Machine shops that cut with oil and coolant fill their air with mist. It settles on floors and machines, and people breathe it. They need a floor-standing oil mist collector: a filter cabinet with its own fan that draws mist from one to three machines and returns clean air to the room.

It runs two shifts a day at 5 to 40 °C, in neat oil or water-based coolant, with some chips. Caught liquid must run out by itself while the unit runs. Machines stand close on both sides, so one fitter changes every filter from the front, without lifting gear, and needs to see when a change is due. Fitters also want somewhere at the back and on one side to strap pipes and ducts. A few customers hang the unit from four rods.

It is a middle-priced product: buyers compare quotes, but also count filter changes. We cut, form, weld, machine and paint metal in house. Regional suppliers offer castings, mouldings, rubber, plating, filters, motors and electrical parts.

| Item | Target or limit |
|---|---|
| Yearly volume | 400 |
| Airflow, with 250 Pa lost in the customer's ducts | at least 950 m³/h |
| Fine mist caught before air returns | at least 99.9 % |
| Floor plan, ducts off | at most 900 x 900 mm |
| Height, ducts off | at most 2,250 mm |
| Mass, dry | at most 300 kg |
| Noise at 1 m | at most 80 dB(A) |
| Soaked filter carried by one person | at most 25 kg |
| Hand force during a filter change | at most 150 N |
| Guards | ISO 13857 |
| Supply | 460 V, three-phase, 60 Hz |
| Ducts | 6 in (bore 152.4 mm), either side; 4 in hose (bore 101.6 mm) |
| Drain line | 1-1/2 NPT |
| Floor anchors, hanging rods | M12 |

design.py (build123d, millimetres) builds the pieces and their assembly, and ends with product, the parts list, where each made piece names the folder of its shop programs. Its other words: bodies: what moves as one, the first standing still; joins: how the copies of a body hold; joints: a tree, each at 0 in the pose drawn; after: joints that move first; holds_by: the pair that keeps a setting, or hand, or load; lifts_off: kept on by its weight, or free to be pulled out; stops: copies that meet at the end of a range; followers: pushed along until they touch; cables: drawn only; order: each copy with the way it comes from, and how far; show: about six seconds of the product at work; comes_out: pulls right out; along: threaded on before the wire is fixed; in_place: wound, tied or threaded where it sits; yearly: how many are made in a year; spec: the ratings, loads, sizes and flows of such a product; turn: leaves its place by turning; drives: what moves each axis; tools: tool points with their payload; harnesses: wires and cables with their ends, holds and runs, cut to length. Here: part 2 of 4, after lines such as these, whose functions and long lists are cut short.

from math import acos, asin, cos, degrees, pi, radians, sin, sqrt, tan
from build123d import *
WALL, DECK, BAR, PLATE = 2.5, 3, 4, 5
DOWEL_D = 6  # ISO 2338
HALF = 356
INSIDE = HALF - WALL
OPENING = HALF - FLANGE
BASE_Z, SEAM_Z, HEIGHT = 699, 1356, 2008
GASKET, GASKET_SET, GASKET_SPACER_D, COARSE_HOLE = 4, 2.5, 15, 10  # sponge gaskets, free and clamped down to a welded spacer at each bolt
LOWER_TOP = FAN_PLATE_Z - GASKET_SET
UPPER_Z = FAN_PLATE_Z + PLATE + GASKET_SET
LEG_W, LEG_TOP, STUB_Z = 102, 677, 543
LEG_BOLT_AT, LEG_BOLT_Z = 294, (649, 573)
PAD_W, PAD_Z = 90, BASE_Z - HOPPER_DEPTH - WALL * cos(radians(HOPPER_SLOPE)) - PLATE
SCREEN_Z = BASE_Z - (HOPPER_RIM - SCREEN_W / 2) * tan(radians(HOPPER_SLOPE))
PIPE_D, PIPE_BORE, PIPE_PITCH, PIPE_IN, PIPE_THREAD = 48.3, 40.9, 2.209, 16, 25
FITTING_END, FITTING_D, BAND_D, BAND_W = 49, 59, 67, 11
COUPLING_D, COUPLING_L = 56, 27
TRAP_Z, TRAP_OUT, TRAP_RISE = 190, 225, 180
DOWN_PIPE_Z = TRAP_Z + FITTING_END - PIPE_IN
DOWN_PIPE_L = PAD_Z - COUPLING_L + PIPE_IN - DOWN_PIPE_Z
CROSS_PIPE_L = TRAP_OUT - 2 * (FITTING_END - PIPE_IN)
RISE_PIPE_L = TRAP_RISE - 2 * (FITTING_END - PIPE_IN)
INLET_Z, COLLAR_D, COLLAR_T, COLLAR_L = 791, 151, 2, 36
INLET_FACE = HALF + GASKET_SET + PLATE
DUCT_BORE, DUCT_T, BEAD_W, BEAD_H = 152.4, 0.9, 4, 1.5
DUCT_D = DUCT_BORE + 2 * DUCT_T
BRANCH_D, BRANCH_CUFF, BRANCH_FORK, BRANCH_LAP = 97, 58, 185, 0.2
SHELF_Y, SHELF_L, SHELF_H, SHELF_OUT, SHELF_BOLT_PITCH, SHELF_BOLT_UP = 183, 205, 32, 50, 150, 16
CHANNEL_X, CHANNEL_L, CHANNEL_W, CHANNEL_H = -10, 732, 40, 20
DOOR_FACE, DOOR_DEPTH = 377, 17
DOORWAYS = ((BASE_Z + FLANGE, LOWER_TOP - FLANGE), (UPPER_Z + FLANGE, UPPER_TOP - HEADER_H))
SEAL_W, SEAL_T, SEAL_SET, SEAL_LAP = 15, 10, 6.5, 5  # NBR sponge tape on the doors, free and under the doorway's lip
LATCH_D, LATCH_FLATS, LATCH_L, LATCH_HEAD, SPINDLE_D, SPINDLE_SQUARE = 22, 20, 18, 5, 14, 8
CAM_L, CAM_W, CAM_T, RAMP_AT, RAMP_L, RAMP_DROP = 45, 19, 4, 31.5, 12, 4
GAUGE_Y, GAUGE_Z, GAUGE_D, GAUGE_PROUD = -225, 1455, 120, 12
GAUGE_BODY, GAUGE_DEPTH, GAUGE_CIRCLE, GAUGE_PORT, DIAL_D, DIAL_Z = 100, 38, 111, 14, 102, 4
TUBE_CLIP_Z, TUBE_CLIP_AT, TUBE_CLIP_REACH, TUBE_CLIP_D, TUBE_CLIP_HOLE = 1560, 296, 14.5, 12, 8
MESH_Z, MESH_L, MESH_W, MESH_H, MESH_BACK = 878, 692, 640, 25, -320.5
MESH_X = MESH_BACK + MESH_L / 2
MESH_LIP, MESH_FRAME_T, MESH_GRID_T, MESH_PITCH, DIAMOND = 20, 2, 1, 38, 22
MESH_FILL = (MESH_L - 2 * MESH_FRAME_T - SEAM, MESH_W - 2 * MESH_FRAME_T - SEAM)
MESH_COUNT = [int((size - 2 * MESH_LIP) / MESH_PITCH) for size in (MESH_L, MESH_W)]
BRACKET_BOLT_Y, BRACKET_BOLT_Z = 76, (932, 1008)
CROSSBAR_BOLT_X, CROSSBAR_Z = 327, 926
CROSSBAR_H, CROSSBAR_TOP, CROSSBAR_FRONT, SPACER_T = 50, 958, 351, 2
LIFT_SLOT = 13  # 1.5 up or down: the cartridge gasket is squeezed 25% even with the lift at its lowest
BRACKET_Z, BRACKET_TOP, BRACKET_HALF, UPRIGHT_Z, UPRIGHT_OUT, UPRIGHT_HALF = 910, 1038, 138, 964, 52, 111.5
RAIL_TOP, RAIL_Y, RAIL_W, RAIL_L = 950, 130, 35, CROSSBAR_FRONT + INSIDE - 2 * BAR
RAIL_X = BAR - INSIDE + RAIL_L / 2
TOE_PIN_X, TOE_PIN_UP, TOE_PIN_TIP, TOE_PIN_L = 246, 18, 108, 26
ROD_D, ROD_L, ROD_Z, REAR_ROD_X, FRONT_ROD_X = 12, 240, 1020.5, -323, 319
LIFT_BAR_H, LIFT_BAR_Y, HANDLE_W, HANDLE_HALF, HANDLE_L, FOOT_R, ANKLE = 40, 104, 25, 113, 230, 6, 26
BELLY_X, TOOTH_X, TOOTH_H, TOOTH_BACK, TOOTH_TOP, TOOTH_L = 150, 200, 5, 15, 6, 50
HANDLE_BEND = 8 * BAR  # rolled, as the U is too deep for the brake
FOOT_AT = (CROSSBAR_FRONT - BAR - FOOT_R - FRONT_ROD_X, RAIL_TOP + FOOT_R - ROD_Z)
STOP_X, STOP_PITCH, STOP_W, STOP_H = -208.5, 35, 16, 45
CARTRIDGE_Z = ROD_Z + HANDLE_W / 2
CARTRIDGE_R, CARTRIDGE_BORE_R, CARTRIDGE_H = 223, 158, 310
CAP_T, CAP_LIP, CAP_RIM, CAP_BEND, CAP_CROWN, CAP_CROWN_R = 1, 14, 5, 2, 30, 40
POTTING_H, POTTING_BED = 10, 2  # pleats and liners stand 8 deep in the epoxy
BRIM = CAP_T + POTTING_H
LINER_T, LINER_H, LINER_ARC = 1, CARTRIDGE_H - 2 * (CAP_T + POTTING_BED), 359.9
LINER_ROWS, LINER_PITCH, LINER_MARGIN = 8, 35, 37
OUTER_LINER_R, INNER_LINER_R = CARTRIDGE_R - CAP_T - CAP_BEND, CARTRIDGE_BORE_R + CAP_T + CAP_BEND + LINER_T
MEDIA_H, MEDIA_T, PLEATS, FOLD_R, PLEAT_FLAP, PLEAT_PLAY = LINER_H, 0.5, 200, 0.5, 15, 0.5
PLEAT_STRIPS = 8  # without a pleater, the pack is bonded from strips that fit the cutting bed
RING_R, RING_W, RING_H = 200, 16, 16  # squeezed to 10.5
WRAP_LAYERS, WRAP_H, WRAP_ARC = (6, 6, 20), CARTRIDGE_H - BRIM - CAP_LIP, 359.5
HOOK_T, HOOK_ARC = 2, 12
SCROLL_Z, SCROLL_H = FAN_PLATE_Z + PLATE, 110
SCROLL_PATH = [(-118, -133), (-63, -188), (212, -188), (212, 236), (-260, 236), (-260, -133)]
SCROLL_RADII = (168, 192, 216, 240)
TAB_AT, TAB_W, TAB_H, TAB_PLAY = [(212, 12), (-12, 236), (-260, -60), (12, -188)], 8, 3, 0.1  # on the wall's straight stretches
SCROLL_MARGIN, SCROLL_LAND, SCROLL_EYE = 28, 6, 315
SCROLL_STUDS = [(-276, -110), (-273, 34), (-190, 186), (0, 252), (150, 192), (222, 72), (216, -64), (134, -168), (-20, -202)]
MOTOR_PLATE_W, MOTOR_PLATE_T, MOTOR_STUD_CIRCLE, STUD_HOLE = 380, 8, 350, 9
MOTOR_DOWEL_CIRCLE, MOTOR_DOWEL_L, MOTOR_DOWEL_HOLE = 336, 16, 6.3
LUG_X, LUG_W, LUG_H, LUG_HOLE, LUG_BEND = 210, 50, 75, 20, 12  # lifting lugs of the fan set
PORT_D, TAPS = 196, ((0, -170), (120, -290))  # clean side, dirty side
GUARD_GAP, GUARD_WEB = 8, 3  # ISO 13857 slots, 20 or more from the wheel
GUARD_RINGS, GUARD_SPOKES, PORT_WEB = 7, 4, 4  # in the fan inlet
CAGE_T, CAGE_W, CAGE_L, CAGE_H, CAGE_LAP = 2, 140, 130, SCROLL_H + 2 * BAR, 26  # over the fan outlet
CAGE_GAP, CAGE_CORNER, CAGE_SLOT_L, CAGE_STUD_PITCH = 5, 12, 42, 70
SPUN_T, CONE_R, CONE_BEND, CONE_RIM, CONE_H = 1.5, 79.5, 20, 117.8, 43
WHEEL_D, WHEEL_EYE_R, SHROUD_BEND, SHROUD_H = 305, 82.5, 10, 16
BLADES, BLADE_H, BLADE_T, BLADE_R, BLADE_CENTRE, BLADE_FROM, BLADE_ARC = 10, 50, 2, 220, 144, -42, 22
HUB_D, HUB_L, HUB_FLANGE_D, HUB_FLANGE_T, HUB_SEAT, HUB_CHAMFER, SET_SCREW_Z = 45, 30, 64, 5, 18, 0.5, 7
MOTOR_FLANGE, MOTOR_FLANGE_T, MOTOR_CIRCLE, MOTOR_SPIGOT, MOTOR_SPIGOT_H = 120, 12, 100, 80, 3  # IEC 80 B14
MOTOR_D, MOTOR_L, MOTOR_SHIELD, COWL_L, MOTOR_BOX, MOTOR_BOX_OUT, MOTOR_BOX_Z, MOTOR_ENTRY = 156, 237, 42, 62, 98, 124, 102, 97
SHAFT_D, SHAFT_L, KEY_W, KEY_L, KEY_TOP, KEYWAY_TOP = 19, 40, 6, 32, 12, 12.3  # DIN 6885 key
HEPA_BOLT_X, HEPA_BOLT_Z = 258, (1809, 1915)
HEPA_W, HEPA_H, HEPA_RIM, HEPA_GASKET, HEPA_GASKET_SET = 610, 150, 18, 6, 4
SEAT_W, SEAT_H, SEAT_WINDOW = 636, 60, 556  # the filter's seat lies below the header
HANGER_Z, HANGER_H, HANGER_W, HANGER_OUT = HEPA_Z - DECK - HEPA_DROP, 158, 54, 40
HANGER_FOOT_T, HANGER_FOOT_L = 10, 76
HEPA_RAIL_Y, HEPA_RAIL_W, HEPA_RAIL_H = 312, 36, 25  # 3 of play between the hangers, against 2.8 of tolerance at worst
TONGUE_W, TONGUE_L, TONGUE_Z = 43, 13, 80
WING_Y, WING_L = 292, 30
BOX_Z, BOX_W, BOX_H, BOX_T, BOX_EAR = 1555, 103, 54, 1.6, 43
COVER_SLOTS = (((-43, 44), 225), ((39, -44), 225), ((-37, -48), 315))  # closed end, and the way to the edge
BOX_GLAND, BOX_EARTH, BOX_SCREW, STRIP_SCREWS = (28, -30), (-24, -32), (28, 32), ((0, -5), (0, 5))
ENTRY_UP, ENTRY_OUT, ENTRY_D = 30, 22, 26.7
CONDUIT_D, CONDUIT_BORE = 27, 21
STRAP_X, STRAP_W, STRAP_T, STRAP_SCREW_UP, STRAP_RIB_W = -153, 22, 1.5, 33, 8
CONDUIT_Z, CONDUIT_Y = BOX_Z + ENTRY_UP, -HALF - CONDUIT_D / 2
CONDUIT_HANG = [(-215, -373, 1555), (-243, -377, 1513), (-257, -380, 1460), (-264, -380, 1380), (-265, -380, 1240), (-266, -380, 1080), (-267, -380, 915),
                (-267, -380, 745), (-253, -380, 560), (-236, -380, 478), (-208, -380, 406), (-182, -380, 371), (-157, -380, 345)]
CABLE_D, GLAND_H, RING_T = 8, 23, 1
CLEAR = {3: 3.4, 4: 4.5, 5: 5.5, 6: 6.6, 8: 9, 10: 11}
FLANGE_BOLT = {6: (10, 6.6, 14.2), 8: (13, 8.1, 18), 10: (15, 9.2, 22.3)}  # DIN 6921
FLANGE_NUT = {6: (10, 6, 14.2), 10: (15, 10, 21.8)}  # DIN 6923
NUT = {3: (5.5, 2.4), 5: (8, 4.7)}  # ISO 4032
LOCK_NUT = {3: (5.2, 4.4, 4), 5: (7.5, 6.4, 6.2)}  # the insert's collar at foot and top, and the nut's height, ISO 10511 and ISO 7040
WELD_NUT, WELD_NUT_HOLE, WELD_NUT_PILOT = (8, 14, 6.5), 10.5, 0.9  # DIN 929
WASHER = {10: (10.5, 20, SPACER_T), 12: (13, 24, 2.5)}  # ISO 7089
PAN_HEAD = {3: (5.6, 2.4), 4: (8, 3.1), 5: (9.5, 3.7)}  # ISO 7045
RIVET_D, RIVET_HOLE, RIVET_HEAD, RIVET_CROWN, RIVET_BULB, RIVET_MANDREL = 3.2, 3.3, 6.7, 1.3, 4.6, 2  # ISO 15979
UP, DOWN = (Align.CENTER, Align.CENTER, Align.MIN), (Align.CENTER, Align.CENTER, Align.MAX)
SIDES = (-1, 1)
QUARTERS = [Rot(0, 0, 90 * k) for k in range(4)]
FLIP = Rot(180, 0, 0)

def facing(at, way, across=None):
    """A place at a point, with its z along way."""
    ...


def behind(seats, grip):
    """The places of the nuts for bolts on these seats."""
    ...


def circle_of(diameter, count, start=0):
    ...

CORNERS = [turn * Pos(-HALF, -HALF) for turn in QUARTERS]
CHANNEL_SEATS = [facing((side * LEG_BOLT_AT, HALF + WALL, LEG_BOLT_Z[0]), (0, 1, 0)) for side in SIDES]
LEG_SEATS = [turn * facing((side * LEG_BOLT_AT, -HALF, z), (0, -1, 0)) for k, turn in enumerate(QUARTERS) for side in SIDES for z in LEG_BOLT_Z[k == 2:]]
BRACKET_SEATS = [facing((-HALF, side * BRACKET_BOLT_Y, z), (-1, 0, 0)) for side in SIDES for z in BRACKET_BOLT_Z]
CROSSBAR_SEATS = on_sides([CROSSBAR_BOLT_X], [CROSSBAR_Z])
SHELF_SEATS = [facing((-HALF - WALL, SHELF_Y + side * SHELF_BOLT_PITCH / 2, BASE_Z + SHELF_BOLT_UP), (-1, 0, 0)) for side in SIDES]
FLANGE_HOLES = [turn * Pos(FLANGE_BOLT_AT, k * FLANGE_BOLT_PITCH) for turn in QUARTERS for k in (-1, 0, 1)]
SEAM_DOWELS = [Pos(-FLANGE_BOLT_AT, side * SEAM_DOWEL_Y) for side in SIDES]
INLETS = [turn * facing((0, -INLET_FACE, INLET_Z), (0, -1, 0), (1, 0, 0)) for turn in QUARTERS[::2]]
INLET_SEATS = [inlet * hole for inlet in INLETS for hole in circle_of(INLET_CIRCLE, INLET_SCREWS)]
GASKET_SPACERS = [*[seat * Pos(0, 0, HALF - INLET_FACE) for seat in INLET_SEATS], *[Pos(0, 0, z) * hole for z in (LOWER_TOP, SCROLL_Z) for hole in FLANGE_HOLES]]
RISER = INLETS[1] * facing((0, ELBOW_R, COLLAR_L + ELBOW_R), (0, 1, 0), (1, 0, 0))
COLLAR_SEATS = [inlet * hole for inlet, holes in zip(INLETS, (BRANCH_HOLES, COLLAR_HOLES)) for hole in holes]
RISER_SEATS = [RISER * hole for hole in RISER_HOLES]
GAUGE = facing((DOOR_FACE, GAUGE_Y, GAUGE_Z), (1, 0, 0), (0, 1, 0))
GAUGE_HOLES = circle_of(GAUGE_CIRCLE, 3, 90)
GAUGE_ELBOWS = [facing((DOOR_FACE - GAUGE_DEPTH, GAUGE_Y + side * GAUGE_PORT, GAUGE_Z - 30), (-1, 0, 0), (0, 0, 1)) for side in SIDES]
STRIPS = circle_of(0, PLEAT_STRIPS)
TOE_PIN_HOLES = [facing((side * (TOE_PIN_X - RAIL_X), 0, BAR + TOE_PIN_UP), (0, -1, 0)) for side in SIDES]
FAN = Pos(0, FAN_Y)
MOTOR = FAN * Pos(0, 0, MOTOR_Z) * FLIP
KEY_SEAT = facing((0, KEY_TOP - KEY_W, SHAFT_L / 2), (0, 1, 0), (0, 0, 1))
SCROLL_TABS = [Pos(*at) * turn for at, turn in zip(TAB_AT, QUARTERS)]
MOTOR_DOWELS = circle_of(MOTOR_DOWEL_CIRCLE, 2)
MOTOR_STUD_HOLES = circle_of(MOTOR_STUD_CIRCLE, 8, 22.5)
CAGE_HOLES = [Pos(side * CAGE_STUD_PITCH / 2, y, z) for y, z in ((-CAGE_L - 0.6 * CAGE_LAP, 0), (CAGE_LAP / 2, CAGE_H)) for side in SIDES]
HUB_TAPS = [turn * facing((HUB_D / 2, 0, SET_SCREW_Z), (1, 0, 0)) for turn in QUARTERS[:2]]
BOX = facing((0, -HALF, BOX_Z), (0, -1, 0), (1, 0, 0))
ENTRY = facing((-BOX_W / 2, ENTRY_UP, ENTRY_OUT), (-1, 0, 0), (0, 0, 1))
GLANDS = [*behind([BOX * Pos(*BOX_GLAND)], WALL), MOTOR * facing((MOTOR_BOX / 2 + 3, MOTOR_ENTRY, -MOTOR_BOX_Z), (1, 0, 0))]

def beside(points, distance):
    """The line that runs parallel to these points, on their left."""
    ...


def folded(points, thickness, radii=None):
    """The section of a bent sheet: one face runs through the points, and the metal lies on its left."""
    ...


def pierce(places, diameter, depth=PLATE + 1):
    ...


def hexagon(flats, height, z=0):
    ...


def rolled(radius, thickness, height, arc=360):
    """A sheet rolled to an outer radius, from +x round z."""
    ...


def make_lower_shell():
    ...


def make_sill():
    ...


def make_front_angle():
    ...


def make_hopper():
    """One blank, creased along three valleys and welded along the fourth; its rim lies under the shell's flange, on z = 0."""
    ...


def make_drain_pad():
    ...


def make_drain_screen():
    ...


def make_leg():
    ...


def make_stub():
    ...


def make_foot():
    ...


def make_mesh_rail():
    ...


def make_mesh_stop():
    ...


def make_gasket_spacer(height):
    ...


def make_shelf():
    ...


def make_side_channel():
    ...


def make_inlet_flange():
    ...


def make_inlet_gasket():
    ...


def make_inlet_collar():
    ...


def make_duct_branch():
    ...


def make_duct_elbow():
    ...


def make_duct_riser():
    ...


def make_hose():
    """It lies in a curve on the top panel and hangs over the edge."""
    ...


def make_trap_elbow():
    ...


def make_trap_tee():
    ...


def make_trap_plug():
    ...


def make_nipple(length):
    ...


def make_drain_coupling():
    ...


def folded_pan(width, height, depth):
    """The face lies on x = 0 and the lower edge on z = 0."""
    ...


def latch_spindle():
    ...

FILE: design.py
def make_latch_lever():
    with BuildPart() as lever:
        with BuildSketch(Plane.YZ.offset(-9)) as outline:
            Polygon((10, 8), (10, 29), (-62, 27), (-62, 20), (-10, 19), (-10, 8), align=None)
            fillet(outline.vertices().filter_by(lambda corner: corner.Y > 10), 3)
        extrude(amount=18)
        add(latch_spindle())
    return lever.part


def make_latch_insert():
    with BuildPart() as insert:
        add(latch_spindle())
        with BuildSketch(Plane.XY.offset(2)):
            RegularPolygon(4, 6, major_radius=False)  # for a hexagon key of 8
        extrude(amount=10, mode=Mode.SUBTRACT)
    return insert.part


def make_latch_cam():
    """Its leading corner is a ramp, which meets the jamb square-on halfway through the turn and draws the door onto its seal."""
    ends = [Vector(x, sqrt(2) * RAMP_AT - x) for x in (CAM_L, sqrt(2) * RAMP_AT - CAM_W / 2)]
    with BuildPart() as cam:
        with BuildSketch():
            Circle(CAM_W / 2)
            Polygon((0, -CAM_W / 2), (CAM_L, -CAM_W / 2), *ends, (0, CAM_W / 2), align=None)
            Rectangle(SPINDLE_SQUARE + 0.1, SPINDLE_SQUARE + 0.1, mode=Mode.SUBTRACT)
        extrude(amount=-CAM_T)
        ramp = folded([(RAMP_L, -RAMP_DROP), (CAM_T / 2, 0), (0, 0)], CAM_T)
        extrude(Plane(origin=ends[1], x_dir=(1, 1, 0), z_dir=(1, -1, 0)) * ramp, amount=(ends[0] - ends[1]).length)
    return cam.part


def make_gauge_case():
    with BuildPart() as case:
        Cylinder(GAUGE_D / 2, GAUGE_PROUD, align=UP)
        fillet(case.edges().group_by(Axis.Z)[-1], 3)
        Cylinder(GAUGE_BODY / 2, GAUGE_DEPTH, align=DOWN)
        pierce([Pos(0, 0, GAUGE_PROUD)], DIAL_D, GAUGE_PROUD - DIAL_Z)
        pierce(GAUGE_HOLES, 3, 8)
        pierce([GAUGE.inverse() * elbow for elbow in GAUGE_ELBOWS], 9.73, 9)  # G1/8
    return case.part


def make_gauge_dial():
    with BuildPart() as dial:
        Cylinder(DIAL_D / 2, 1, align=UP)
        with Locations((0, -25, 1)), PolarLocations(55, 11, 55, 77):
            Box(8, 1, 0.6, mode=Mode.SUBTRACT)
    return dial.part


def make_gauge_pointer():
    with BuildPart() as pointer:
        with BuildSketch(Pos(0, -25, 1) * Rot(0, 0, 125)):
            Circle(4)
            Polygon((0, -1.5), (54, -0.5), (54, 0.5), (0, 1.5), align=None)
        extrude(amount=1.5)
    return pointer.part


def make_gauge_glass():
    with BuildPart() as glass:
        Cylinder(DIAL_D / 2, 2, align=DOWN)
    return glass.part


def make_gauge_elbow():
    with BuildPart() as elbow:
        add(hexagon(13, 5))
        Cylinder(9.73 / 2, 6, align=DOWN)  # G1/8
        Cylinder(6.4, 20.4, align=UP)
        with Locations(facing((21, 0, 14), (1, 0, 0))):
            Cylinder(6, 21, align=DOWN)
            Cylinder(3.1, 17, align=DOWN, mode=Mode.SUBTRACT)
            Cylinder(1.9, 21, align=DOWN, mode=Mode.SUBTRACT)
        pierce([Pos()], 4.2, 16.5)
    return elbow.part


def make_pressure_tap():
    with BuildPart() as tap:
        add(hexagon(12, 4))
        Cylinder(5.9, 16.5, align=UP)
        Cylinder(5, 19, align=UP)
        Cylinder(2.5, 4, align=DOWN)
        pierce([Pos(0, 0, 19)], 6.2, 17)
        pierce([Pos()], 2.5)
    return tap.part


def make_tube_clip():
    """A nylon P-clip for both gauge tubes, about its screw hole."""
    with BuildPart() as clip:
        with BuildSketch(Plane.XZ):
            with Locations((-8, 0)):
                Rectangle(8 + TUBE_CLIP_REACH, 3, align=Align.MIN)
            with Locations((TUBE_CLIP_REACH, TUBE_CLIP_D / 2 + 1.2)):
                Circle(TUBE_CLIP_D / 2 + 1.2)
                Circle(TUBE_CLIP_D / 2, mode=Mode.SUBTRACT)
        extrude(amount=7, both=True)
        pierce([Pos()], TUBE_CLIP_HOLE)
    return clip.part


# Cartridge lift
def make_lift_bracket():
    with BuildPart() as bracket:
        plan = folded([(UPRIGHT_OUT, UPRIGHT_HALF), (0, UPRIGHT_HALF), (0, -UPRIGHT_HALF), (UPRIGHT_OUT, -UPRIGHT_HALF)], BAR)
        extrude(Plane.XY.offset(UPRIGHT_Z - BRACKET_Z) * plan, amount=BRACKET_TOP - UPRIGHT_Z)
        with BuildSketch(Plane.YZ):
            Rectangle(2 * BRACKET_HALF, UPRIGHT_Z - BRACKET_Z - BAR, align=(Align.CENTER, Align.MIN))
            Rectangle(2 * UPRIGHT_HALF - 5 * BAR, UPRIGHT_Z - BRACKET_Z, align=(Align.CENTER, Align.MIN))
        extrude(amount=BAR)
        with BuildSketch(Plane.YZ):
            with Locations(*[(side * BRACKET_BOLT_Y, z - BRACKET_Z) for side in SIDES for z in BRACKET_BOLT_Z]):
                SlotOverall(LIFT_SLOT, CLEAR[10], rotation=90)
        extrude(amount=BAR, mode=Mode.SUBTRACT)
        with BuildSketch(Plane.XZ):  # notches for the rear rod
            with Locations((REAR_ROD_X + INSIDE, BRACKET_TOP - BRACKET_Z)):
                SlotOverall(2 * (BRACKET_TOP - ROD_Z) + ROD_D, ROD_D + 0.3, rotation=90)
        extrude(amount=BRACKET_HALF, both=True, mode=Mode.SUBTRACT)
    return bracket.part


def make_lift_crossbar():
    half, ear = INSIDE - SPACER_T, CROSSBAR_BOLT_X - CROSSBAR_FRONT
    with BuildPart() as crossbar:
        plan = folded([(ear - 18, -half), (0, -half), (0, half), (ear - 18, half)], BAR)
        extrude(Plane.XY.offset(CROSSBAR_TOP - CROSSBAR_H / 2 - CROSSBAR_Z) * plan, amount=CROSSBAR_H / 2, both=True)
        with BuildSketch(Plane.XZ):
            with Locations((ear, 0)):
                SlotOverall(LIFT_SLOT, CLEAR[10], rotation=90)
        extrude(amount=HALF, both=True, mode=Mode.SUBTRACT)
    return crossbar.part


def make_lift_rail():
    """An angle, drilled at both ends so that it serves on either side."""
    with BuildPart() as rail:
        with BuildSketch(Plane.YZ):
            Rectangle(RAIL_W, BAR, align=Align.MIN)
            Rectangle(BAR, RAIL_W, align=Align.MIN)
        extrude(amount=RAIL_L / 2, both=True)
        pierce(TOE_PIN_HOLES, ROD_D + 2 * TAB_PLAY)
    return rail.part


def make_toe_pin():
    """The lowered handle lies on the crossbar with its toes under these pins, and so carries the cartridge as a ramp."""
    with BuildPart() as pin:
        Cylinder(ROD_D / 2, TOE_PIN_L, align=UP)
    return pin.part


def make_lift_bar():
    """Deepest under the cartridge. A tooth keeps the cartridge by its end stops when the cradle tilts; both its flanks are ramps, so the bottom cap's channel rides over it either way."""
    top = HANDLE_W / 2
    with BuildPart() as bar:
        with BuildSketch(Plane.XZ):
            with Locations(((REAR_ROD_X + FRONT_ROD_X) / 2, 0)):
                SlotCenterToCenter(FRONT_ROD_X - REAR_ROD_X, HANDLE_W)
            Polygon((REAR_ROD_X, -top), (-BELLY_X, top - LIFT_BAR_H), (BELLY_X, top - LIFT_BAR_H), (FRONT_ROD_X, -top), align=None)
            Polygon((TOOTH_X, top), (TOOTH_X + TOOTH_L, top), (TOOTH_X + TOOTH_BACK + TOOTH_TOP, top + TOOTH_H), (TOOTH_X + TOOTH_BACK, top + TOOTH_H), align=None)
            with Locations((REAR_ROD_X, 0), (FRONT_ROD_X, 0)):
                Circle(ROD_D / 2 + 0.1, mode=Mode.SUBTRACT)
            with Locations(*[(STOP_X + k * STOP_PITCH, 0) for k in (-2, -1, 0)]):
                Circle(CLEAR[6] / 2, mode=Mode.SUBTRACT)
        extrude(amount=BAR / 2, both=True)
    return bar.part


def make_lift_rod():
    with BuildPart() as rod:
        Cylinder(ROD_D / 2, ROD_L, rotation=(90, 0, 0))
    return rod.part


def make_lift_handle():
    """A U about its pivot; the toes stand past centre, against the crossbar."""
    toe = FOOT_AT[1] - FOOT_R
    with BuildPart() as handle:
        section = folded([(HANDLE_HALF, toe - 1), (HANDLE_HALF, HANDLE_L), (-HANDLE_HALF, HANDLE_L), (-HANDLE_HALF, toe - 1)], BAR, [HANDLE_BEND] * 2)
        extrude(Plane.YZ * section, amount=2 * HANDLE_W, both=True)
        with BuildSketch(Plane.XZ):
            heel, instep = (Vector(FOOT_AT) + Vector(FOOT_R, 0).rotate(Axis.Z, angle) for angle in (215, 20))
            with BuildLine():
                Polyline(instep, (HANDLE_W / 2, -ANKLE), (HANDLE_W / 2, HANDLE_L), (-HANDLE_W / 2, HANDLE_L), (-HANDLE_W / 2, -ANKLE), heel)
                CenterArc(FOOT_AT, FOOT_R, 215, 165)
            make_face()
            Circle(ROD_D / 2 + 0.15, mode=Mode.SUBTRACT)
        extrude(amount=HALF, both=True, mode=Mode.INTERSECT)
    return handle.part


def make_end_stop():
    with BuildPart() as stop:
        with BuildSketch(Plane.XZ):
            RectangleRounded(STOP_W, STOP_H, 2)
            Circle(CLEAR[6] / 2, mode=Mode.SUBTRACT)
        extrude(amount=BAR / 2, both=True)
    return stop.part


# Filters
def make_bottom_cap():
    """Closed, as any hole would let mist past the media. Its channel is potted to the brim, so oil runs off the crown and back out through the foot of the pleats:
    by its own head while the fan runs, and wholly when it stops."""
    outline = [(0, CAP_CROWN), (CAP_CROWN_R, CAP_CROWN), (CARTRIDGE_BORE_R, CAP_LIP - CAP_T), (CARTRIDGE_BORE_R, 0), (CARTRIDGE_R, 0), (CARTRIDGE_R, BRIM)]
    with BuildPart() as cap:
        revolve(Plane.XZ * folded(outline, CAP_T, (10, CAP_BEND, CAP_BEND, CAP_BEND)), Axis.Z)
    return cap.part


def make_top_cap():
    outline = [(CARTRIDGE_BORE_R - CAP_RIM, CAP_LIP - CAP_T), (CARTRIDGE_BORE_R, CAP_LIP - CAP_T), (CARTRIDGE_BORE_R, 0), (CARTRIDGE_R, 0), (CARTRIDGE_R, CAP_LIP)]
    with BuildPart() as cap:
        revolve(Plane.XZ * folded(outline, CAP_T, [CAP_BEND] * 3), Axis.Z)
    return cap.part


def liner_columns(radius):
    return int(2 * pi * radius / LINER_PITCH)


def liner(radius):
    """Its wider margin lies at z = 0 and goes into the top cap; at the other end oil drains through the last diamonds."""
    columns = liner_columns(radius)
    with BuildPart() as tube:
        add(rolled(radius, LINER_T, LINER_H, LINER_ARC))
        with Locations(*[Rot(0, 0, LINER_ARC * (column + (1 + odd) / 2) / columns) * Pos(radius, 0, LINER_MARGIN + (row + odd / 2) * LINER_PITCH)
                         for odd in (0, 1) for column in range(columns - odd) for row in range(LINER_ROWS - odd)]):
            Box(6 * LINER_T, DIAMOND, DIAMOND, rotation=(45, 0, 0), mode=Mode.SUBTRACT)
    return tube.part


def make_outer_liner():
    return liner(OUTER_LINER_R)


def make_inner_liner():
    return liner(INNER_LINER_R)


def pleat_flanks(shift=0):
    """The two ends of each straight stretch of a pleated strip, shifted from the middle of the media toward its dirty face."""
    arc, count, reach, middle = 360 / PLEAT_STRIPS, 2 * PLEATS // PLEAT_STRIPS, FOLD_R + MEDIA_T, FOLD_R + MEDIA_T / 2
    radii = (INNER_LINER_R + PLEAT_PLAY + reach, OUTER_LINER_R - LINER_T - PLEAT_PLAY - reach)
    first = degrees(asin(reach / radii[0]))
    folds = [Vector(radii[k % 2], 0).rotate(Axis.Z, first + (arc - 2 * first) * k / count) for k in range(count + 1)]
    flap = folds[0].X + PLEAT_FLAP
    folds, flanks = [Vector(flap, -FOLD_R), *folds, Vector(flap, FOLD_R).rotate(Axis.Z, arc)], []
    for k, (start, end) in enumerate(zip(folds, folds[1:])):
        off = middle * (-1) ** k
        dirty = (end - start).normalized().rotate(Axis.Z, -degrees(acos(2 * off / (end - start).length)))
        flanks.append((start + dirty * (shift + off), end + dirty * (shift - off)))
    return flanks


def pleat_section():
    dirty, clean = (pleat_flanks(side * MEDIA_T / 2) for side in (1, -1))
    edges = [Edge.make_line(*ends) for ends in (*dirty, *clean, (dirty[0][0], clean[0][0]), (dirty[-1][1], clean[-1][1]))]
    edges += [Edge.make_tangent_arc(a[1], a[1] - a[0], b[0]) for face in (dirty, clean) for a, b in zip(face, face[1:])]
    with BuildSketch() as section:
        make_face(edges)
    return section.sketch


def make_pleat_strip():
    """The strips are bonded flap to flap: 200 upright pleats, 56 deep, with 6.2 square metres between their folds and the potting."""
    with BuildPart() as strip:
        extrude(pleat_section(), amount=MEDIA_H, dir=(0, 0, 1))
    return strip.part


def make_potting():
    """It fills a cap's channel, round the ends of the pleats and of both liners."""
    strip = pleat_section()
    with BuildPart() as potting:
        with BuildSketch(Plane.XZ):
            with Locations((CARTRIDGE_BORE_R + CAP_T, 0)):
                Rectangle(CARTRIDGE_R - CARTRIDGE_BORE_R - 2 * CAP_T, POTTING_H, align=Align.MIN)
            with Locations((INNER_LINER_R, POTTING_BED), (OUTER_LINER_R, POTTING_BED)):
                Rectangle(LINER_T, POTTING_H, align=(Align.MAX, Align.MIN), mode=Mode.SUBTRACT)
        revolve(axis=Axis.Z)
        with BuildSketch(Plane.XY.offset(POTTING_BED)):
            with Locations(*STRIPS):
                add(strip)
        extrude(amount=POTTING_H, dir=(0, 0, 1), mode=Mode.SUBTRACT)
        fillet(potting.faces().sort_by(Axis.Z)[0].edges(), CAP_BEND)
    return potting.part


def make_cartridge_gasket():
    return rolled(RING_R, RING_W, RING_H)


def wrap_layer(layer):
    return rolled(OUTER_LINER_R + sum(WRAP_LAYERS[:layer + 1]), WRAP_LAYERS[layer], WRAP_H, WRAP_ARC)


def make_inner_wrap():
    return wrap_layer(0)


def make_middle_wrap():
    return wrap_layer(1)


def make_outer_wrap():
    return wrap_layer(2)


def make_hook_strip():
    return rolled(OUTER_LINER_R + sum(WRAP_LAYERS) + HOOK_T, HOOK_T, WRAP_H, HOOK_ARC)


def mesh_channel(length):
    """A side of the mesh panel's frame, mitred; its back lies on x = 0."""
    with BuildPart() as channel:
        with BuildSketch():
            Trapezoid(length, MESH_LIP, 45, rotation=-90, align=(Align.CENTER, Align.MIN))
        extrude(amount=MESH_H)
        with Locations((MESH_FRAME_T, 0, MESH_H / 2)):
            Box(MESH_LIP, length, MESH_H - 2 * MESH_FRAME_T, align=(Align.MIN, Align.CENTER, Align.CENTER), mode=Mode.SUBTRACT)
    return channel.part


def make_mesh_side():
    return mesh_channel(MESH_L)


def make_mesh_end():
    return mesh_channel(MESH_W)


def make_mesh_grid():
    with BuildPart() as grid:
        with BuildSketch():
            Rectangle(*MESH_FILL)
        extrude(amount=MESH_GRID_T)
        for odd in (0, 1):
            with GridLocations(MESH_PITCH, MESH_PITCH, *[count - odd for count in MESH_COUNT]):
                Box(DIAMOND, DIAMOND, 4 * MESH_GRID_T, rotation=(0, 0, 45), mode=Mode.SUBTRACT)
    return grid.part


def make_mesh_pad():
    with BuildPart() as pad:
        Box(*MESH_FILL, MESH_H - 2 * (MESH_FRAME_T + MESH_GRID_T))
    return pad.part


def hepa_rim(height):
    with BuildPart() as rim:
        with BuildSketch():
            Rectangle(HEPA_W, HEPA_W)
            Rectangle(HEPA_W - 2 * HEPA_RIM, HEPA_W - 2 * HEPA_RIM, mode=Mode.SUBTRACT)
        extrude(amount=height)
    return rim.part


def make_hepa_frame():
    return hepa_rim(HEPA_H)


def make_hepa_gasket():
    return hepa_rim(HEPA_GASKET)


def make_hepa_media():
    half, folds = HEPA_W / 2 - HEPA_RIM, 80
    zigzag = [(half * (2 * k / folds - 1), 8 + (HEPA_H - 30) * (k % 2)) for k in range(folds + 1)]
    with BuildPart() as media:
        with BuildSketch(Plane.XZ):
            Polygon(*zigzag, *[(x, z + 14) for x, z in zigzag[::-1]], align=None)
        extrude(amount=half, both=True)
    return media.part


def make_hepa_seat():
    """A tray welded airtight under the top panel, which it stiffens; the filter seals round its window."""
    with BuildPart() as seat:
        add(folded_pan(SEAT_W, SEAT_W, SEAT_H))
        with BuildSketch(Plane.YZ):
            with Locations((0, SEAT_W / 2)):
                RectangleRounded(SEAT_WINDOW, SEAT_WINDOW, 10)
        extrude(amount=-WALL, mode=Mode.SUBTRACT)
    return seat.part


def make_hepa_hanger():
    with BuildPart() as hanger:
        extrude(folded([(-HANGER_W / 2, HANGER_OUT), (-HANGER_W / 2, 0), (HANGER_W / 2, 0), (HANGER_W / 2, HANGER_OUT)], BAR), amount=HANGER_H)
        pierce([facing((0, 0, z - HANGER_Z), (0, 1, 0)) for z in HEPA_BOLT_Z], CLEAR[10])
    return hanger.part


def make_hanger_foot():
    with BuildPart() as foot:
        with BuildSketch() as outline:
            Rectangle(HANGER_W, HANGER_FOOT_L, align=(Align.CENTER, Align.MIN))
            chamfer(outline.vertices().group_by(Axis.Y)[-1], 12)
        extrude(amount=-HANGER_FOOT_T)
        pierce([Pos(0, INSIDE - WING_Y)], 10, HANGER_FOOT_T)  # M10
    return foot.part


def make_hepa_rail():
    """Two tongues, folded outward from the upright, run in the hangers' channels; the wing screws bear on the plain underside."""
    with BuildPart() as rail:
        extrude(Plane.YZ * folded([(0, HEPA_RAIL_H), (0, 0), (HEPA_RAIL_W, 0)], DECK), amount=HEPA_W / 2, both=True)
        tongue = folded([(-TONGUE_L, TONGUE_Z), (0, TONGUE_Z), (0, HEPA_RAIL_H)], DECK)
        for side in SIDES:
            extrude(Plane.YZ.offset(side * HEPA_BOLT_X) * tongue, amount=TONGUE_W / 2, both=True)
    return rail.part


def make_hepa_stop():
    with BuildPart() as stop:
        Box(DECK, 2 * HEPA_RAIL_Y, HEPA_RAIL_H, align=(Align.MAX, Align.CENTER, Align.MIN))
    return stop.part


def make_wing_screw():
    with BuildPart() as screw:
        with BuildSketch(Plane.XZ) as wings:
            Polygon((0, 2), (9, 2), (25.5, 12), (25.5, 25), (12, 25), (5, 11), (0, 11), align=None)
            fillet(wings.vertices().filter_by(lambda corner: corner.X > 10), 6)
            mirror(about=Plane.YZ)
        extrude(amount=2.5, both=True)
        Cone(10, 8.25, 12, align=UP)
        Cylinder(5, WING_L, align=DOWN)
        chamfer(screw.edges().group_by(Axis.Z)[0], 0.9)
    return screw.part


# Fan
def make_fan_plate():
    with BuildPart() as plate:
        with BuildSketch():
            RectangleRounded(2 * INSIDE, 2 * INSIDE, 3)
        extrude(amount=PLATE)
        with BuildSketch(FAN):  # finger guard, for when the cartridge is out
            for ring in range(GUARD_RINGS):
                radius = PORT_D / 2 - ring * (GUARD_GAP + PORT_WEB)
                Circle(radius)
                Circle(radius - GUARD_GAP, mode=Mode.SUBTRACT)
            with PolarLocations(PORT_D / 4, GUARD_SPOKES):
                Rectangle(PORT_D / 2 + PORT_WEB, PLATE, mode=Mode.SUBTRACT)
        extrude(amount=PLATE, mode=Mode.SUBTRACT)
        pierce(FLANGE_HOLES, COARSE_HOLE)
        pierce(SEAM_DOWELS, DOWEL_D)
        pierce([Pos(*tap) for tap in TAPS], 5)  # M5
    return plate.part


def scroll_outline(margin):
    corners = beside(SCROLL_PATH, -margin)
    with BuildSketch() as outline:
        Polygon((corners[-1].X, corners[0].Y), *corners[:-1], align=None)
        for corner, radius in zip(corners[1:], SCROLL_RADII):
            fillet(outline.vertices().sort_by_distance(corner)[0], radius + WALL + margin)
    return outline.sketch


def scroll_plate(margin, bore):
    """Base and top are keyed to each other by the wall's tabs."""
    with BuildPart() as plate:
        extrude(scroll_outline(margin), amount=BAR)
        pierce([Pos()], bore)
        with Locations(*SCROLL_TABS), Locations((-WALL - TAB_PLAY, 0)):
            Box(BAR, TAB_W + 2 * TAB_PLAY, BAR, align=(Align.MIN, Align.CENTER, Align.MIN), mode=Mode.SUBTRACT)
    return plate.part


def make_scroll_base():
    """Its bore centres the inlet cone by the rim. The wheel's gap of 3 is gauged through the cone before the scroll goes on the fan plate."""
    with BuildPart() as base:
        add(scroll_plate(SCROLL_MARGIN, 2 * (CONE_RIM + TAB_PLAY)))
        pierce([Pos(*stud) for stud in SCROLL_STUDS], STUD_HOLE)
    return base.part


def make_scroll_wall():
    with BuildPart() as wall:
        extrude(folded(SCROLL_PATH, WALL, SCROLL_RADII), amount=SCROLL_H)
        with Locations(*SCROLL_TABS), Locations((-WALL / 2, 0, SCROLL_H / 2)):
            Box(WALL, TAB_W, SCROLL_H + 2 * TAB_H)
    return wall.part


def make_scroll_top():
    """Two dowels centre the motor plate, and with it the wheel."""
    with BuildPart() as top:
        add(scroll_plate(SCROLL_LAND, SCROLL_EYE))
        pierce(MOTOR_DOWELS, DOWEL_D)
    return top.part


def make_outlet_guard():
    """A slotted cage before the scroll's mouth, with 1.8 times its open area. It laps the scroll's top at y = 0 and stands on the fan plate."""
    hem, wing, pitch = BAR + 1, CAGE_L - 1.5 * CAGE_T, GUARD_GAP + GUARD_WEB
    with BuildPart() as guard:
        spine = folded([(-CAGE_L - CAGE_LAP, 0), (-CAGE_L, 0), (-CAGE_L, CAGE_H), (CAGE_LAP, CAGE_H)], CAGE_T)
        extrude(Plane.YZ * spine, amount=CAGE_W / 2 - 1.5 * CAGE_T, both=True)
        ends = guard.edges().filter_by(Axis.Z).group_by(Axis.Y)
        chamfer(ends[0] + ends[-1], CAGE_CORNER)
        extrude(Plane.XZ * folded([(-CAGE_W / 2, hem), (-CAGE_W / 2, CAGE_H), (CAGE_W / 2, CAGE_H), (CAGE_W / 2, hem)], CAGE_T), amount=wing)
        panels = [(Pos(0, -wing / 2, CAGE_H), CAGE_W), (facing((0, -CAGE_L, CAGE_H / 2), (0, -1, 0), (1, 0, 0)), CAGE_W),
                  *[(facing((side * CAGE_W / 2, -wing / 2, CAGE_H / 2), (side, 0, 0), (0, 1, 0)), wing) for side in SIDES]]
        for panel, width in panels:
            with Locations(panel), GridLocations(pitch, CAGE_SLOT_L + GUARD_WEB, int(width / pitch) - 1, 2):
                Box(GUARD_GAP, CAGE_SLOT_L, 4 * CAGE_T, mode=Mode.SUBTRACT)
        pierce(CAGE_HOLES, STUD_HOLE)
    return guard.part


def make_inlet_cone():
    with BuildPart() as cone:
        revolve(Plane.XZ * folded([(CONE_R - SPUN_T, CONE_H), (CONE_R - SPUN_T, 0), (CONE_RIM, 0)], SPUN_T, [CONE_BEND]), Axis.Z)
    return cone.part


def motor_plate(bore):
    with BuildPart() as plate:
        extrude(Plane.XZ * folded([(-LUG_X, LUG_H), (-LUG_X, 0), (LUG_X, 0), (LUG_X, LUG_H)], MOTOR_PLATE_T, [LUG_BEND] * 2), amount=LUG_W / 2, both=True)
        fillet(plate.edges().filter_by(Axis.X).group_by(Axis.Z)[-1], LUG_HOLE)
        pierce([facing((side * LUG_X, 0, LUG_H - LUG_W / 2), (1, 0, 0)) for side in SIDES], LUG_HOLE, MOTOR_PLATE_T)
        with BuildSketch():
            RegularPolygon(MOTOR_PLATE_W / 2, 8, rotation=22.5)
        extrude(amount=MOTOR_PLATE_T)
        pierce([Pos()], bore, MOTOR_PLATE_T)
        pierce(MOTOR_STUD_HOLES, STUD_HOLE, MOTOR_PLATE_T)
    return plate.part


def make_motor_plate():
    with BuildPart() as plate:
        add(motor_plate(MOTOR_SPIGOT))  # IEC 80 B14
        pierce(circle_of(MOTOR_CIRCLE, 4, 45), CLEAR[6], MOTOR_PLATE_T)
        pierce(MOTOR_DOWELS, MOTOR_DOWEL_HOLE, MOTOR_PLATE_T)
    return plate.part

def make_fan_hub():
    with BuildPart() as hub:
        Cylinder(HUB_D / 2, HUB_L, align=UP)
        with Locations((0, 0, HUB_SEAT)):
            Cylinder(HUB_FLANGE_D / 2, HUB_FLANGE_T, align=DOWN)
        pierce([Pos()], SHAFT_D, HUB_L)
        ends = hub.edges().filter_by(GeomType.CIRCLE).group_by(Axis.Z)
        chamfer(ends[0] + ends[-1], HUB_CHAMFER)
        Box(KEYWAY_TOP, KEY_W, HUB_L, align=(Align.MIN, Align.CENTER, Align.MIN), mode=Mode.SUBTRACT)
        pierce(HUB_TAPS, 6, HUB_D / 3)  # M6
    return hub.part


def make_fan_disc():
    return rolled(WHEEL_D / 2, (WHEEL_D - HUB_D) / 2 - 0.1, DECK)


def make_fan_blade():
    return rolled(BLADE_R + BLADE_T / 2, BLADE_T, BLADE_H, BLADE_ARC)


def make_fan_shroud():
    """The wheel is welded on a stepped arbor through the hub's bore and this eye, which then runs true within 0.5."""
    with BuildPart() as shroud:
        revolve(Plane.XZ * folded([(WHEEL_D / 2, 0), (WHEEL_EYE_R, 0), (WHEEL_EYE_R, -SHROUD_H)], SPUN_T, [SHROUD_BEND]), Axis.Z)
    return shroud.part


def make_hub_washer():
    return rolled(16, 16 - CLEAR[6] / 2, DECK)


def make_motor_housing():
    with BuildPart() as housing:
        with BuildSketch(Plane.XY.offset(-MOTOR_SHIELD)):
            Circle(MOTOR_D * 0.44)
            with PolarLocations(MOTOR_D * 0.45, 36):
                Rectangle(MOTOR_D * 0.1, 2.8)
        extrude(amount=MOTOR_SHIELD + COWL_L - MOTOR_L)
        Cylinder(MOTOR_FLANGE / 2, MOTOR_SHIELD, align=DOWN)
        Cylinder(MOTOR_SPIGOT / 2, MOTOR_SPIGOT_H, align=UP)
        with Locations((0, 0, -MOTOR_SHIELD)):
            Cylinder(MOTOR_D * 0.48, 19, align=DOWN)
        with Locations((0, MOTOR_BOX_OUT, -MOTOR_BOX_Z)):  # terminal box and its lid
            Box(MOTOR_BOX, MOTOR_BOX_OUT / 2, MOTOR_BOX, align=(Align.CENTER, Align.MAX, Align.CENTER))
            Box(MOTOR_BOX + 4, 8, MOTOR_BOX + 4, align=(Align.CENTER, Align.MAX, Align.CENTER))
        with Locations(MOTOR.inverse() * GLANDS[1]):
            Cylinder(12, 3, align=DOWN)
            Cylinder(8, 14, align=DOWN, mode=Mode.SUBTRACT)  # M16 x 1.5
        pierce(circle_of(MOTOR_CIRCLE, 4, 45), 6, MOTOR_FLANGE_T + 2)
        pierce([Pos()], SHAFT_D + 0.2, MOTOR_L)
    return housing.part


def make_motor_cowl():
    with BuildPart() as cowl:
        with Locations((0, 0, -MOTOR_L)):
            Cylinder(MOTOR_D / 2, COWL_L, align=UP)
        fillet(cowl.edges().group_by(Axis.Z)[0], 8)
        with Locations((0, 0, 3 - MOTOR_L)):
            Cylinder(MOTOR_D * 0.47, COWL_L, align=UP, mode=Mode.SUBTRACT)
        with BuildSketch(Plane.XY.offset(-MOTOR_L)):
            for radius in range(59, 20, -9):
                Circle(radius)
                Circle(radius - 5.5, mode=Mode.SUBTRACT)
            with PolarLocations(0, 3):
                Rectangle(MOTOR_D, 6, mode=Mode.SUBTRACT)
        extrude(amount=4, mode=Mode.SUBTRACT)
    return cowl.part


def make_shaft_key():
    with BuildPart() as key:
        with BuildSketch():
            SlotOverall(KEY_L, KEY_W)
        extrude(amount=KEY_W)
    return key.part


def make_motor_shaft():
    with BuildPart() as shaft:
        with Locations((0, 0, SHAFT_L)):
            Cylinder(SHAFT_D / 2, SHAFT_L + MOTOR_L - 16, align=DOWN)
        chamfer(shaft.edges().group_by(Axis.Z)[-1], 1)
        with Locations(KEY_SEAT):
            add(make_shaft_key(), mode=Mode.SUBTRACT)
        pierce([Pos(0, 0, SHAFT_L)], 6, 16)
        with Locations((0, 0, COWL_L / 2 - MOTOR_L)):  # cooling fan
            Cylinder(16, 25)
            with PolarLocations(34, 7):
                Box(44, 3, 25)
    return shaft.part


# Junction box
def make_junction_box():
    with BuildPart() as box:
        with BuildSketch():
            RectangleRounded(BOX_W, BOX_W, 5)
        extrude(amount=BOX_H)
        offset(amount=-BOX_T, openings=box.faces().sort_by(Axis.Z)[-1])
        ears = [Pos(side * BOX_EAR, side * BOX_EAR, BOX_H) for side in SIDES]
        with BuildSketch(*ears):
            RectangleRounded(BOX_W - 2 * BOX_EAR - 1, BOX_W - 2 * BOX_EAR - 1, 4.5)
        extrude(amount=-2 * BOX_T)
        pierce(ears, 4)
        pierce([Pos(*BOX_EARTH), Pos(*BOX_SCREW)], CLEAR[5])
        pierce([Pos(*at) for at in STRIP_SCREWS], CLEAR[3])
        pierce([Pos(*BOX_GLAND)], 16.2)
        pierce([ENTRY], 27.8)
    return box.part


def make_box_cover():
    with BuildPart() as cover:
        with BuildSketch():
            RectangleRounded(BOX_W, BOX_W, 8)
            with Locations(*[Pos(*end) * Rot(0, 0, way) * Pos(10, 0) for end, way in COVER_SLOTS]):
                SlotCenterToCenter(20, CLEAR[4], mode=Mode.SUBTRACT)
        extrude(amount=BOX_T)
        pierce([Pos(side * BOX_EAR, side * BOX_EAR) for side in SIDES], CLEAR[4])
    return cover.part


def make_terminal_strip():
    with BuildPart() as strip:
        Box(5.6, 27, 2.5, align=UP)
        with GridLocations(1, 10, 1, 3):
            Box(19, 9, 7.4, align=UP)
        with GridLocations(9.6, 10, 2, 3):
            Cylinder(3.45, 15.5, align=UP)
            pierce([Pos(0, 0, 15.5)], 5.3, 2)
        pierce([facing((0, y, 3.9), (1, 0, 0)) for y in (-10, 0, 10)], 5.4, 10)
        pierce([Pos(*at) for at in STRIP_SCREWS], 3.2, 16)
    return strip.part


def make_terminal():
    return rolled(2.7, 0.95, 15)


def make_cable_gland():
    with BuildPart() as gland:
        Cylinder(9, GLAND_H, align=UP)
        fillet(gland.edges().group_by(Axis.Z)[-1], 4)
        add(hexagon(19, 5.5))
        add(hexagon(19, 8, 6.5))
        Cylinder(8, 10, align=DOWN)  # M16 x 1.5
        pierce([Pos()], CABLE_D, GLAND_H)
    return gland.part


def make_conduit_connector():
    with BuildPart() as connector:
        Cylinder(15.5, 26, align=UP)
        chamfer(connector.edges().group_by(Axis.Z)[-1], 1.2)
        add(hexagon(33, 6))
        add(hexagon(34, 12, 10))
        Cylinder(ENTRY_D / 2, 8, align=DOWN)  # 3/4 NPS
        pierce([Pos(0, 0, 26)], CONDUIT_D, 16)
        pierce([Pos()], CONDUIT_BORE, 26)
    return connector.part


def conduit_path():
    start, west = (BOX * ENTRY * Pos(0, 0, 10)).position, Vector(-1, 0, 0)
    strap = Vector(STRAP_X, CONDUIT_Y, CONDUIT_Z)
    with BuildLine() as path:
        Line(start, start + west * 18)
        Spline(start + west * 18, strap - west * STRAP_W / 2, tangents=[west, west])
        Line(strap - west * STRAP_W / 2, strap + west * STRAP_W / 2)
        Spline(strap + west * STRAP_W / 2, *CONDUIT_HANG, tangents=[west, Vector(CONDUIT_HANG[-1]) - Vector(CONDUIT_HANG[-2])], tangent_scalars=(1, 1))
    return path.wire()


def make_conduit():
    stretches = conduit_path().edges()
    with BuildPart() as conduit:
        for stretch in stretches:
            with BuildSketch(Plane(origin=stretch @ 0, x_dir=(0, 0, 1), z_dir=(-1, 0, 0))):
                Circle(CONDUIT_D / 2)
                Circle(CONDUIT_BORE / 2, mode=Mode.SUBTRACT)
            sweep(path=stretch)
    return conduit.part


def make_conduit_strap():
    """A one-hole strap about the conduit's axis, x; the wall lies toward +y."""
    radius = CONDUIT_D / 2
    with BuildPart() as strap:
        section = folded([(2, -radius), (-radius, -radius), (-radius, radius), (radius, radius), (radius, STRAP_SCREW_UP + 13)],
                         STRAP_T, (radius - 0.01, radius - 0.01, STRAP_T))
        extrude(Plane.YZ * section, amount=STRAP_W / 2, both=True)
        fillet(strap.edges().filter_by(Axis.Y).group_by(Axis.Z)[-1], 7)
        pierce([facing((0, radius, STRAP_SCREW_UP), (0, 1, 0))], CLEAR[5])
        with BuildSketch(Plane.XZ.rotated((10, 0, 0))):  # pressed rib
            with Locations((0, radius + STRAP_T / 2)):
                Trapezoid(STRAP_RIB_W, 1.5 * STRAP_T, 45, align=(Align.CENTER, Align.MIN))
        revolve(axis=Axis.X, revolution_arc=160)
    return strap.part


# Fasteners
def flanged_hexagon(flats, height, flange):
    with BuildPart() as head:
        add(hexagon(flats, height))
        with BuildSketch(Plane.XZ):
            Polygon((0, 0), (flange / 2, 0), (flange / 2, flats / 10), (flats / 2 - 0.5, flats / 4.5), (0, flats / 4.5), align=None)
        revolve(axis=Axis.Z)
    return head.part


def make_flange_bolt(d, length):
    with BuildPart() as bolt:
        Cylinder(d / 2, length, align=DOWN)
        chamfer(bolt.edges().group_by(Axis.Z)[0], 0.6)
        add(flanged_hexagon(*FLANGE_BOLT[d]))
    return bolt.part


def make_flange_nut(d):
    with BuildPart() as nut:
        add(flanged_hexagon(*FLANGE_NUT[d]))
        pierce([Pos()], d, d)
    return nut.part


def make_nut(d, flats, height):
    with BuildPart() as nut:
        add(hexagon(flats, height))
        pierce([Pos()], d, height)
    return nut.part


def make_lock_nut(d):
    (flats, body), (foot, top, height) = NUT[d], LOCK_NUT[d]
    with BuildPart() as nut:
        add(hexagon(flats, body))
        with Locations((0, 0, body)):
            Cone(foot / 2, top / 2, height - body, align=UP)
        pierce([Pos()], d, height)
    return nut.part


def make_weld_nut():
    with BuildPart() as nut:
        add(make_nut(*WELD_NUT))
        Cylinder(WELD_NUT_HOLE / 2 - 0.05, WELD_NUT_PILOT, align=DOWN)
        pierce([Pos()], WELD_NUT[0])
    return nut.part


def make_pan_screw(d, length):
    head, height = PAN_HEAD[d]
    with BuildPart() as screw:
        Cylinder(head / 2, height, align=UP)
        fillet(screw.edges().group_by(Axis.Z)[-1], height / 2)
        with Locations(Pos(0, 0, height), Pos(0, 0, height) * Rot(0, 0, 90)):
            Box(head / 2, d / 5, height, mode=Mode.SUBTRACT)
        Cylinder(d / 2, length, align=DOWN)
        chamfer(screw.edges().group_by(Axis.Z)[0], 0.12 * d)
    return screw.part


def make_blind_rivet(wall):
    """As set through a duct and the spigot of this wall inside it, with the stump of its mandrel."""
    grip = (DUCT_D - COLLAR_D) / 2 + wall
    with BuildPart() as rivet:
        with Locations((0, 0, -grip)):
            Cylinder(RIVET_BULB / 2, RIVET_D, align=DOWN)
        fillet(rivet.edges().filter_by(GeomType.CIRCLE), 0.5)
        Cylinder(RIVET_D / 2, grip, align=DOWN)
        Cylinder(RIVET_HEAD / 2, RIVET_CROWN, align=UP)
        fillet(rivet.edges().group_by(Axis.Z)[-1], 1)
        with Locations((0, 0, RIVET_CROWN)):
            Cylinder(RIVET_MANDREL / 2, 1, align=DOWN, mode=Mode.SUBTRACT)
    return rivet.part


def make_set_screw():
    with BuildPart() as screw:
        Cylinder(3, 10, align=DOWN)
        chamfer(screw.edges().group_by(Axis.Z)[0], 0.6)
        with BuildSketch():
            RegularPolygon(1.5, 6, major_radius=False)
        extrude(amount=-3.9, mode=Mode.SUBTRACT)
    return screw.part


def make_weld_stud():
    with BuildPart() as stud:
        Cylinder(3, 16, align=UP)
        chamfer(stud.edges().group_by(Axis.Z)[-1], 0.6)
        Cylinder(3.75, 1, align=UP)
    return stud.part


def make_dowel(length):
    with BuildPart() as dowel:
        Cylinder(DOWEL_D / 2, length, align=UP)
        chamfer(dowel.edges().filter_by(GeomType.CIRCLE), 0.6)
    return dowel.part


def make_washer(d):
    bore, outside, thickness = WASHER[d]
    return rolled(outside / 2, (outside - bore) / 2, thickness)


if __name__ == "__main__":
    def copies(piece, places):
        return [place * piece for place in places]

    bolt_10, long_bolt_10, bolt_6 = make_flange_bolt(10, 20), make_flange_bolt(10, 25), make_flange_bolt(6, 16)
    nut_10, weld_nut, nut_6, nut_5 = make_flange_nut(10), make_weld_nut(), make_flange_nut(6), make_lock_nut(5)
    screw_5, screw_4, stud = make_pan_screw(5, 20), make_pan_screw(4, 10), make_weld_stud()
    squeeze = (GASKET - GASKET_SET) / 2
    cap_floors = [Pos(0, 0, CARTRIDGE_Z + CAP_T), Pos(0, 0, CARTRIDGE_Z + CARTRIDGE_H - CAP_T) * FLIP]
    mesh, wrap = Pos(MESH_X, 0, MESH_Z), Pos(0, 0, CARTRIDGE_Z + BRIM)
    seal_x, seal_out, socket = DOOR_FACE - WALL, SEAL_W / 2 - SEAL_LAP, FITTING_END - PIPE_IN
    seal_heights = [z + side * seal_out for doorway in DOORWAYS for side, z in zip(SIDES, doorway)]
    side_seals = [[Pos(seal_x, side * (OPENING + seal_out), sum(doorway) / 2) for side in SIDES] for doorway in DOORWAYS]
    assembly = Compound(children=[
        Pos(0, 0, BASE_Z) * make_lower_shell(),  # Lower shell-1
        Pos(HALF, 0, BASE_Z) * FLIP * make_sill(),  # Sill-1
        *copies(make_front_angle(), [Pos(HALF, 0, LOWER_TOP), Pos(HALF, 0, UPPER_Z) * FLIP]),  # Front angle
        Pos(0, 0, BASE_Z) * make_hopper(),  # Hopper-1
        Pos(0, 0, PAD_Z) * make_drain_pad(),  # Drain pad-1
        Pos(0, 0, PAD_Z - COUPLING_L) * make_drain_coupling(),  # Drain coupling-1
        Pos(0, 0, SCREEN_Z) * make_drain_screen(),  # Drain screen-1
        *copies(make_mesh_rail(), [turn * Pos(0, 0, MESH_Z) for turn in QUARTERS[::2]]),  # Mesh rail
        QUARTERS[1] * Pos(0, 0, MESH_Z) * make_mesh_stop(),  # Mesh stop-1
        *copies(make_stub(), [corner * Pos(0, 0, STUB_Z) for corner in CORNERS]),  # Stub
        *copies(make_leg(), [corner * Pos(0, 0, PLATE) for corner in CORNERS]),  # Leg
        *copies(make_foot(), CORNERS),  # Foot
        *copies(long_bolt_10, LEG_SEATS + CHANNEL_SEATS),  # Leg bolt
        *copies(nut_10, behind(LEG_SEATS, 2 * PLATE) + behind(CHANNEL_SEATS, 2 * PLATE + WALL)),  # Leg nut
        Pos(CHANNEL_X, HALF, LEG_BOLT_Z[0]) * make_side_channel(),  # Side channel-1
        Pos(-HALF, SHELF_Y, BASE_Z) * make_shelf(),  # Shelf-1
        *copies(bolt_6, SHELF_SEATS),  # Shelf bolt
        *copies(nut_6, behind(SHELF_SEATS, 2 * WALL)),  # Shelf nut

        Pos(0, 0, DOWN_PIPE_Z) * make_nipple(DOWN_PIPE_L),  # Down pipe-1
        Pos(0, 0, TRAP_Z) * make_trap_tee(),  # Trap tee-1
        Pos(0, 0, TRAP_Z - socket) * make_trap_plug(),  # Trap plug-1
        facing((0, -socket, TRAP_Z), (0, -1, 0)) * make_nipple(CROSS_PIPE_L),  # Cross pipe-1
        Pos(0, -TRAP_OUT, TRAP_Z + socket) * make_nipple(RISE_PIPE_L),  # Rise pipe-1
        *copies(make_trap_elbow(), [Pos(0, -TRAP_OUT, TRAP_Z), Pos(0, -TRAP_OUT, TRAP_Z + TRAP_RISE) * FLIP]),  # Trap elbow

        *copies(make_inlet_gasket(), [inlet * Pos(0, 0, squeeze - PLATE) for inlet in INLETS]),  # Inlet gasket
        *copies(make_gasket_spacer(GASKET_SET), GASKET_SPACERS),  # Gasket spacer
        *copies(make_inlet_flange(), INLETS),  # Inlet flange
        *copies(make_inlet_collar(), INLETS),  # Inlet collar
        *copies(screw_5, INLET_SEATS),  # Inlet screw
        *copies(nut_5, behind(INLET_SEATS, INLET_FACE - INSIDE)),  # Inlet nut
        INLETS[0] * Pos(0, 0, BRANCH_FORK) * make_duct_branch(),  # Duct branch-1
        INLETS[1] * make_duct_elbow(),  # Duct elbow-1
        RISER * make_duct_riser(),  # Duct riser-1
        *copies(make_blind_rivet(COLLAR_T), COLLAR_SEATS),  # Collar rivet
        *copies(make_blind_rivet(DUCT_T), RISER_SEATS),  # Riser rivet
        make_hose(),  # Hose-1

        Pos(-INSIDE, 0, BRACKET_Z) * make_lift_bracket(),  # Lift bracket-1
        Pos(CROSSBAR_FRONT, 0, CROSSBAR_Z) * make_lift_crossbar(),  # Lift crossbar-1
        *copies(make_lift_rail(), [Pos(RAIL_X, 0, RAIL_TOP - BAR) * turn * Pos(0, -RAIL_Y) for turn in QUARTERS[::2]]),  # Lift rail
        *copies(make_toe_pin(), [facing((TOE_PIN_X, side * TOE_PIN_TIP, RAIL_TOP + TOE_PIN_UP), (0, side, 0)) for side in SIDES]),  # Toe pin
        *copies(make_washer(10), behind(CROSSBAR_SEATS, WALL)),  # Lift washer
        *copies(bolt_10, BRACKET_SEATS + CROSSBAR_SEATS),  # Lift bolt
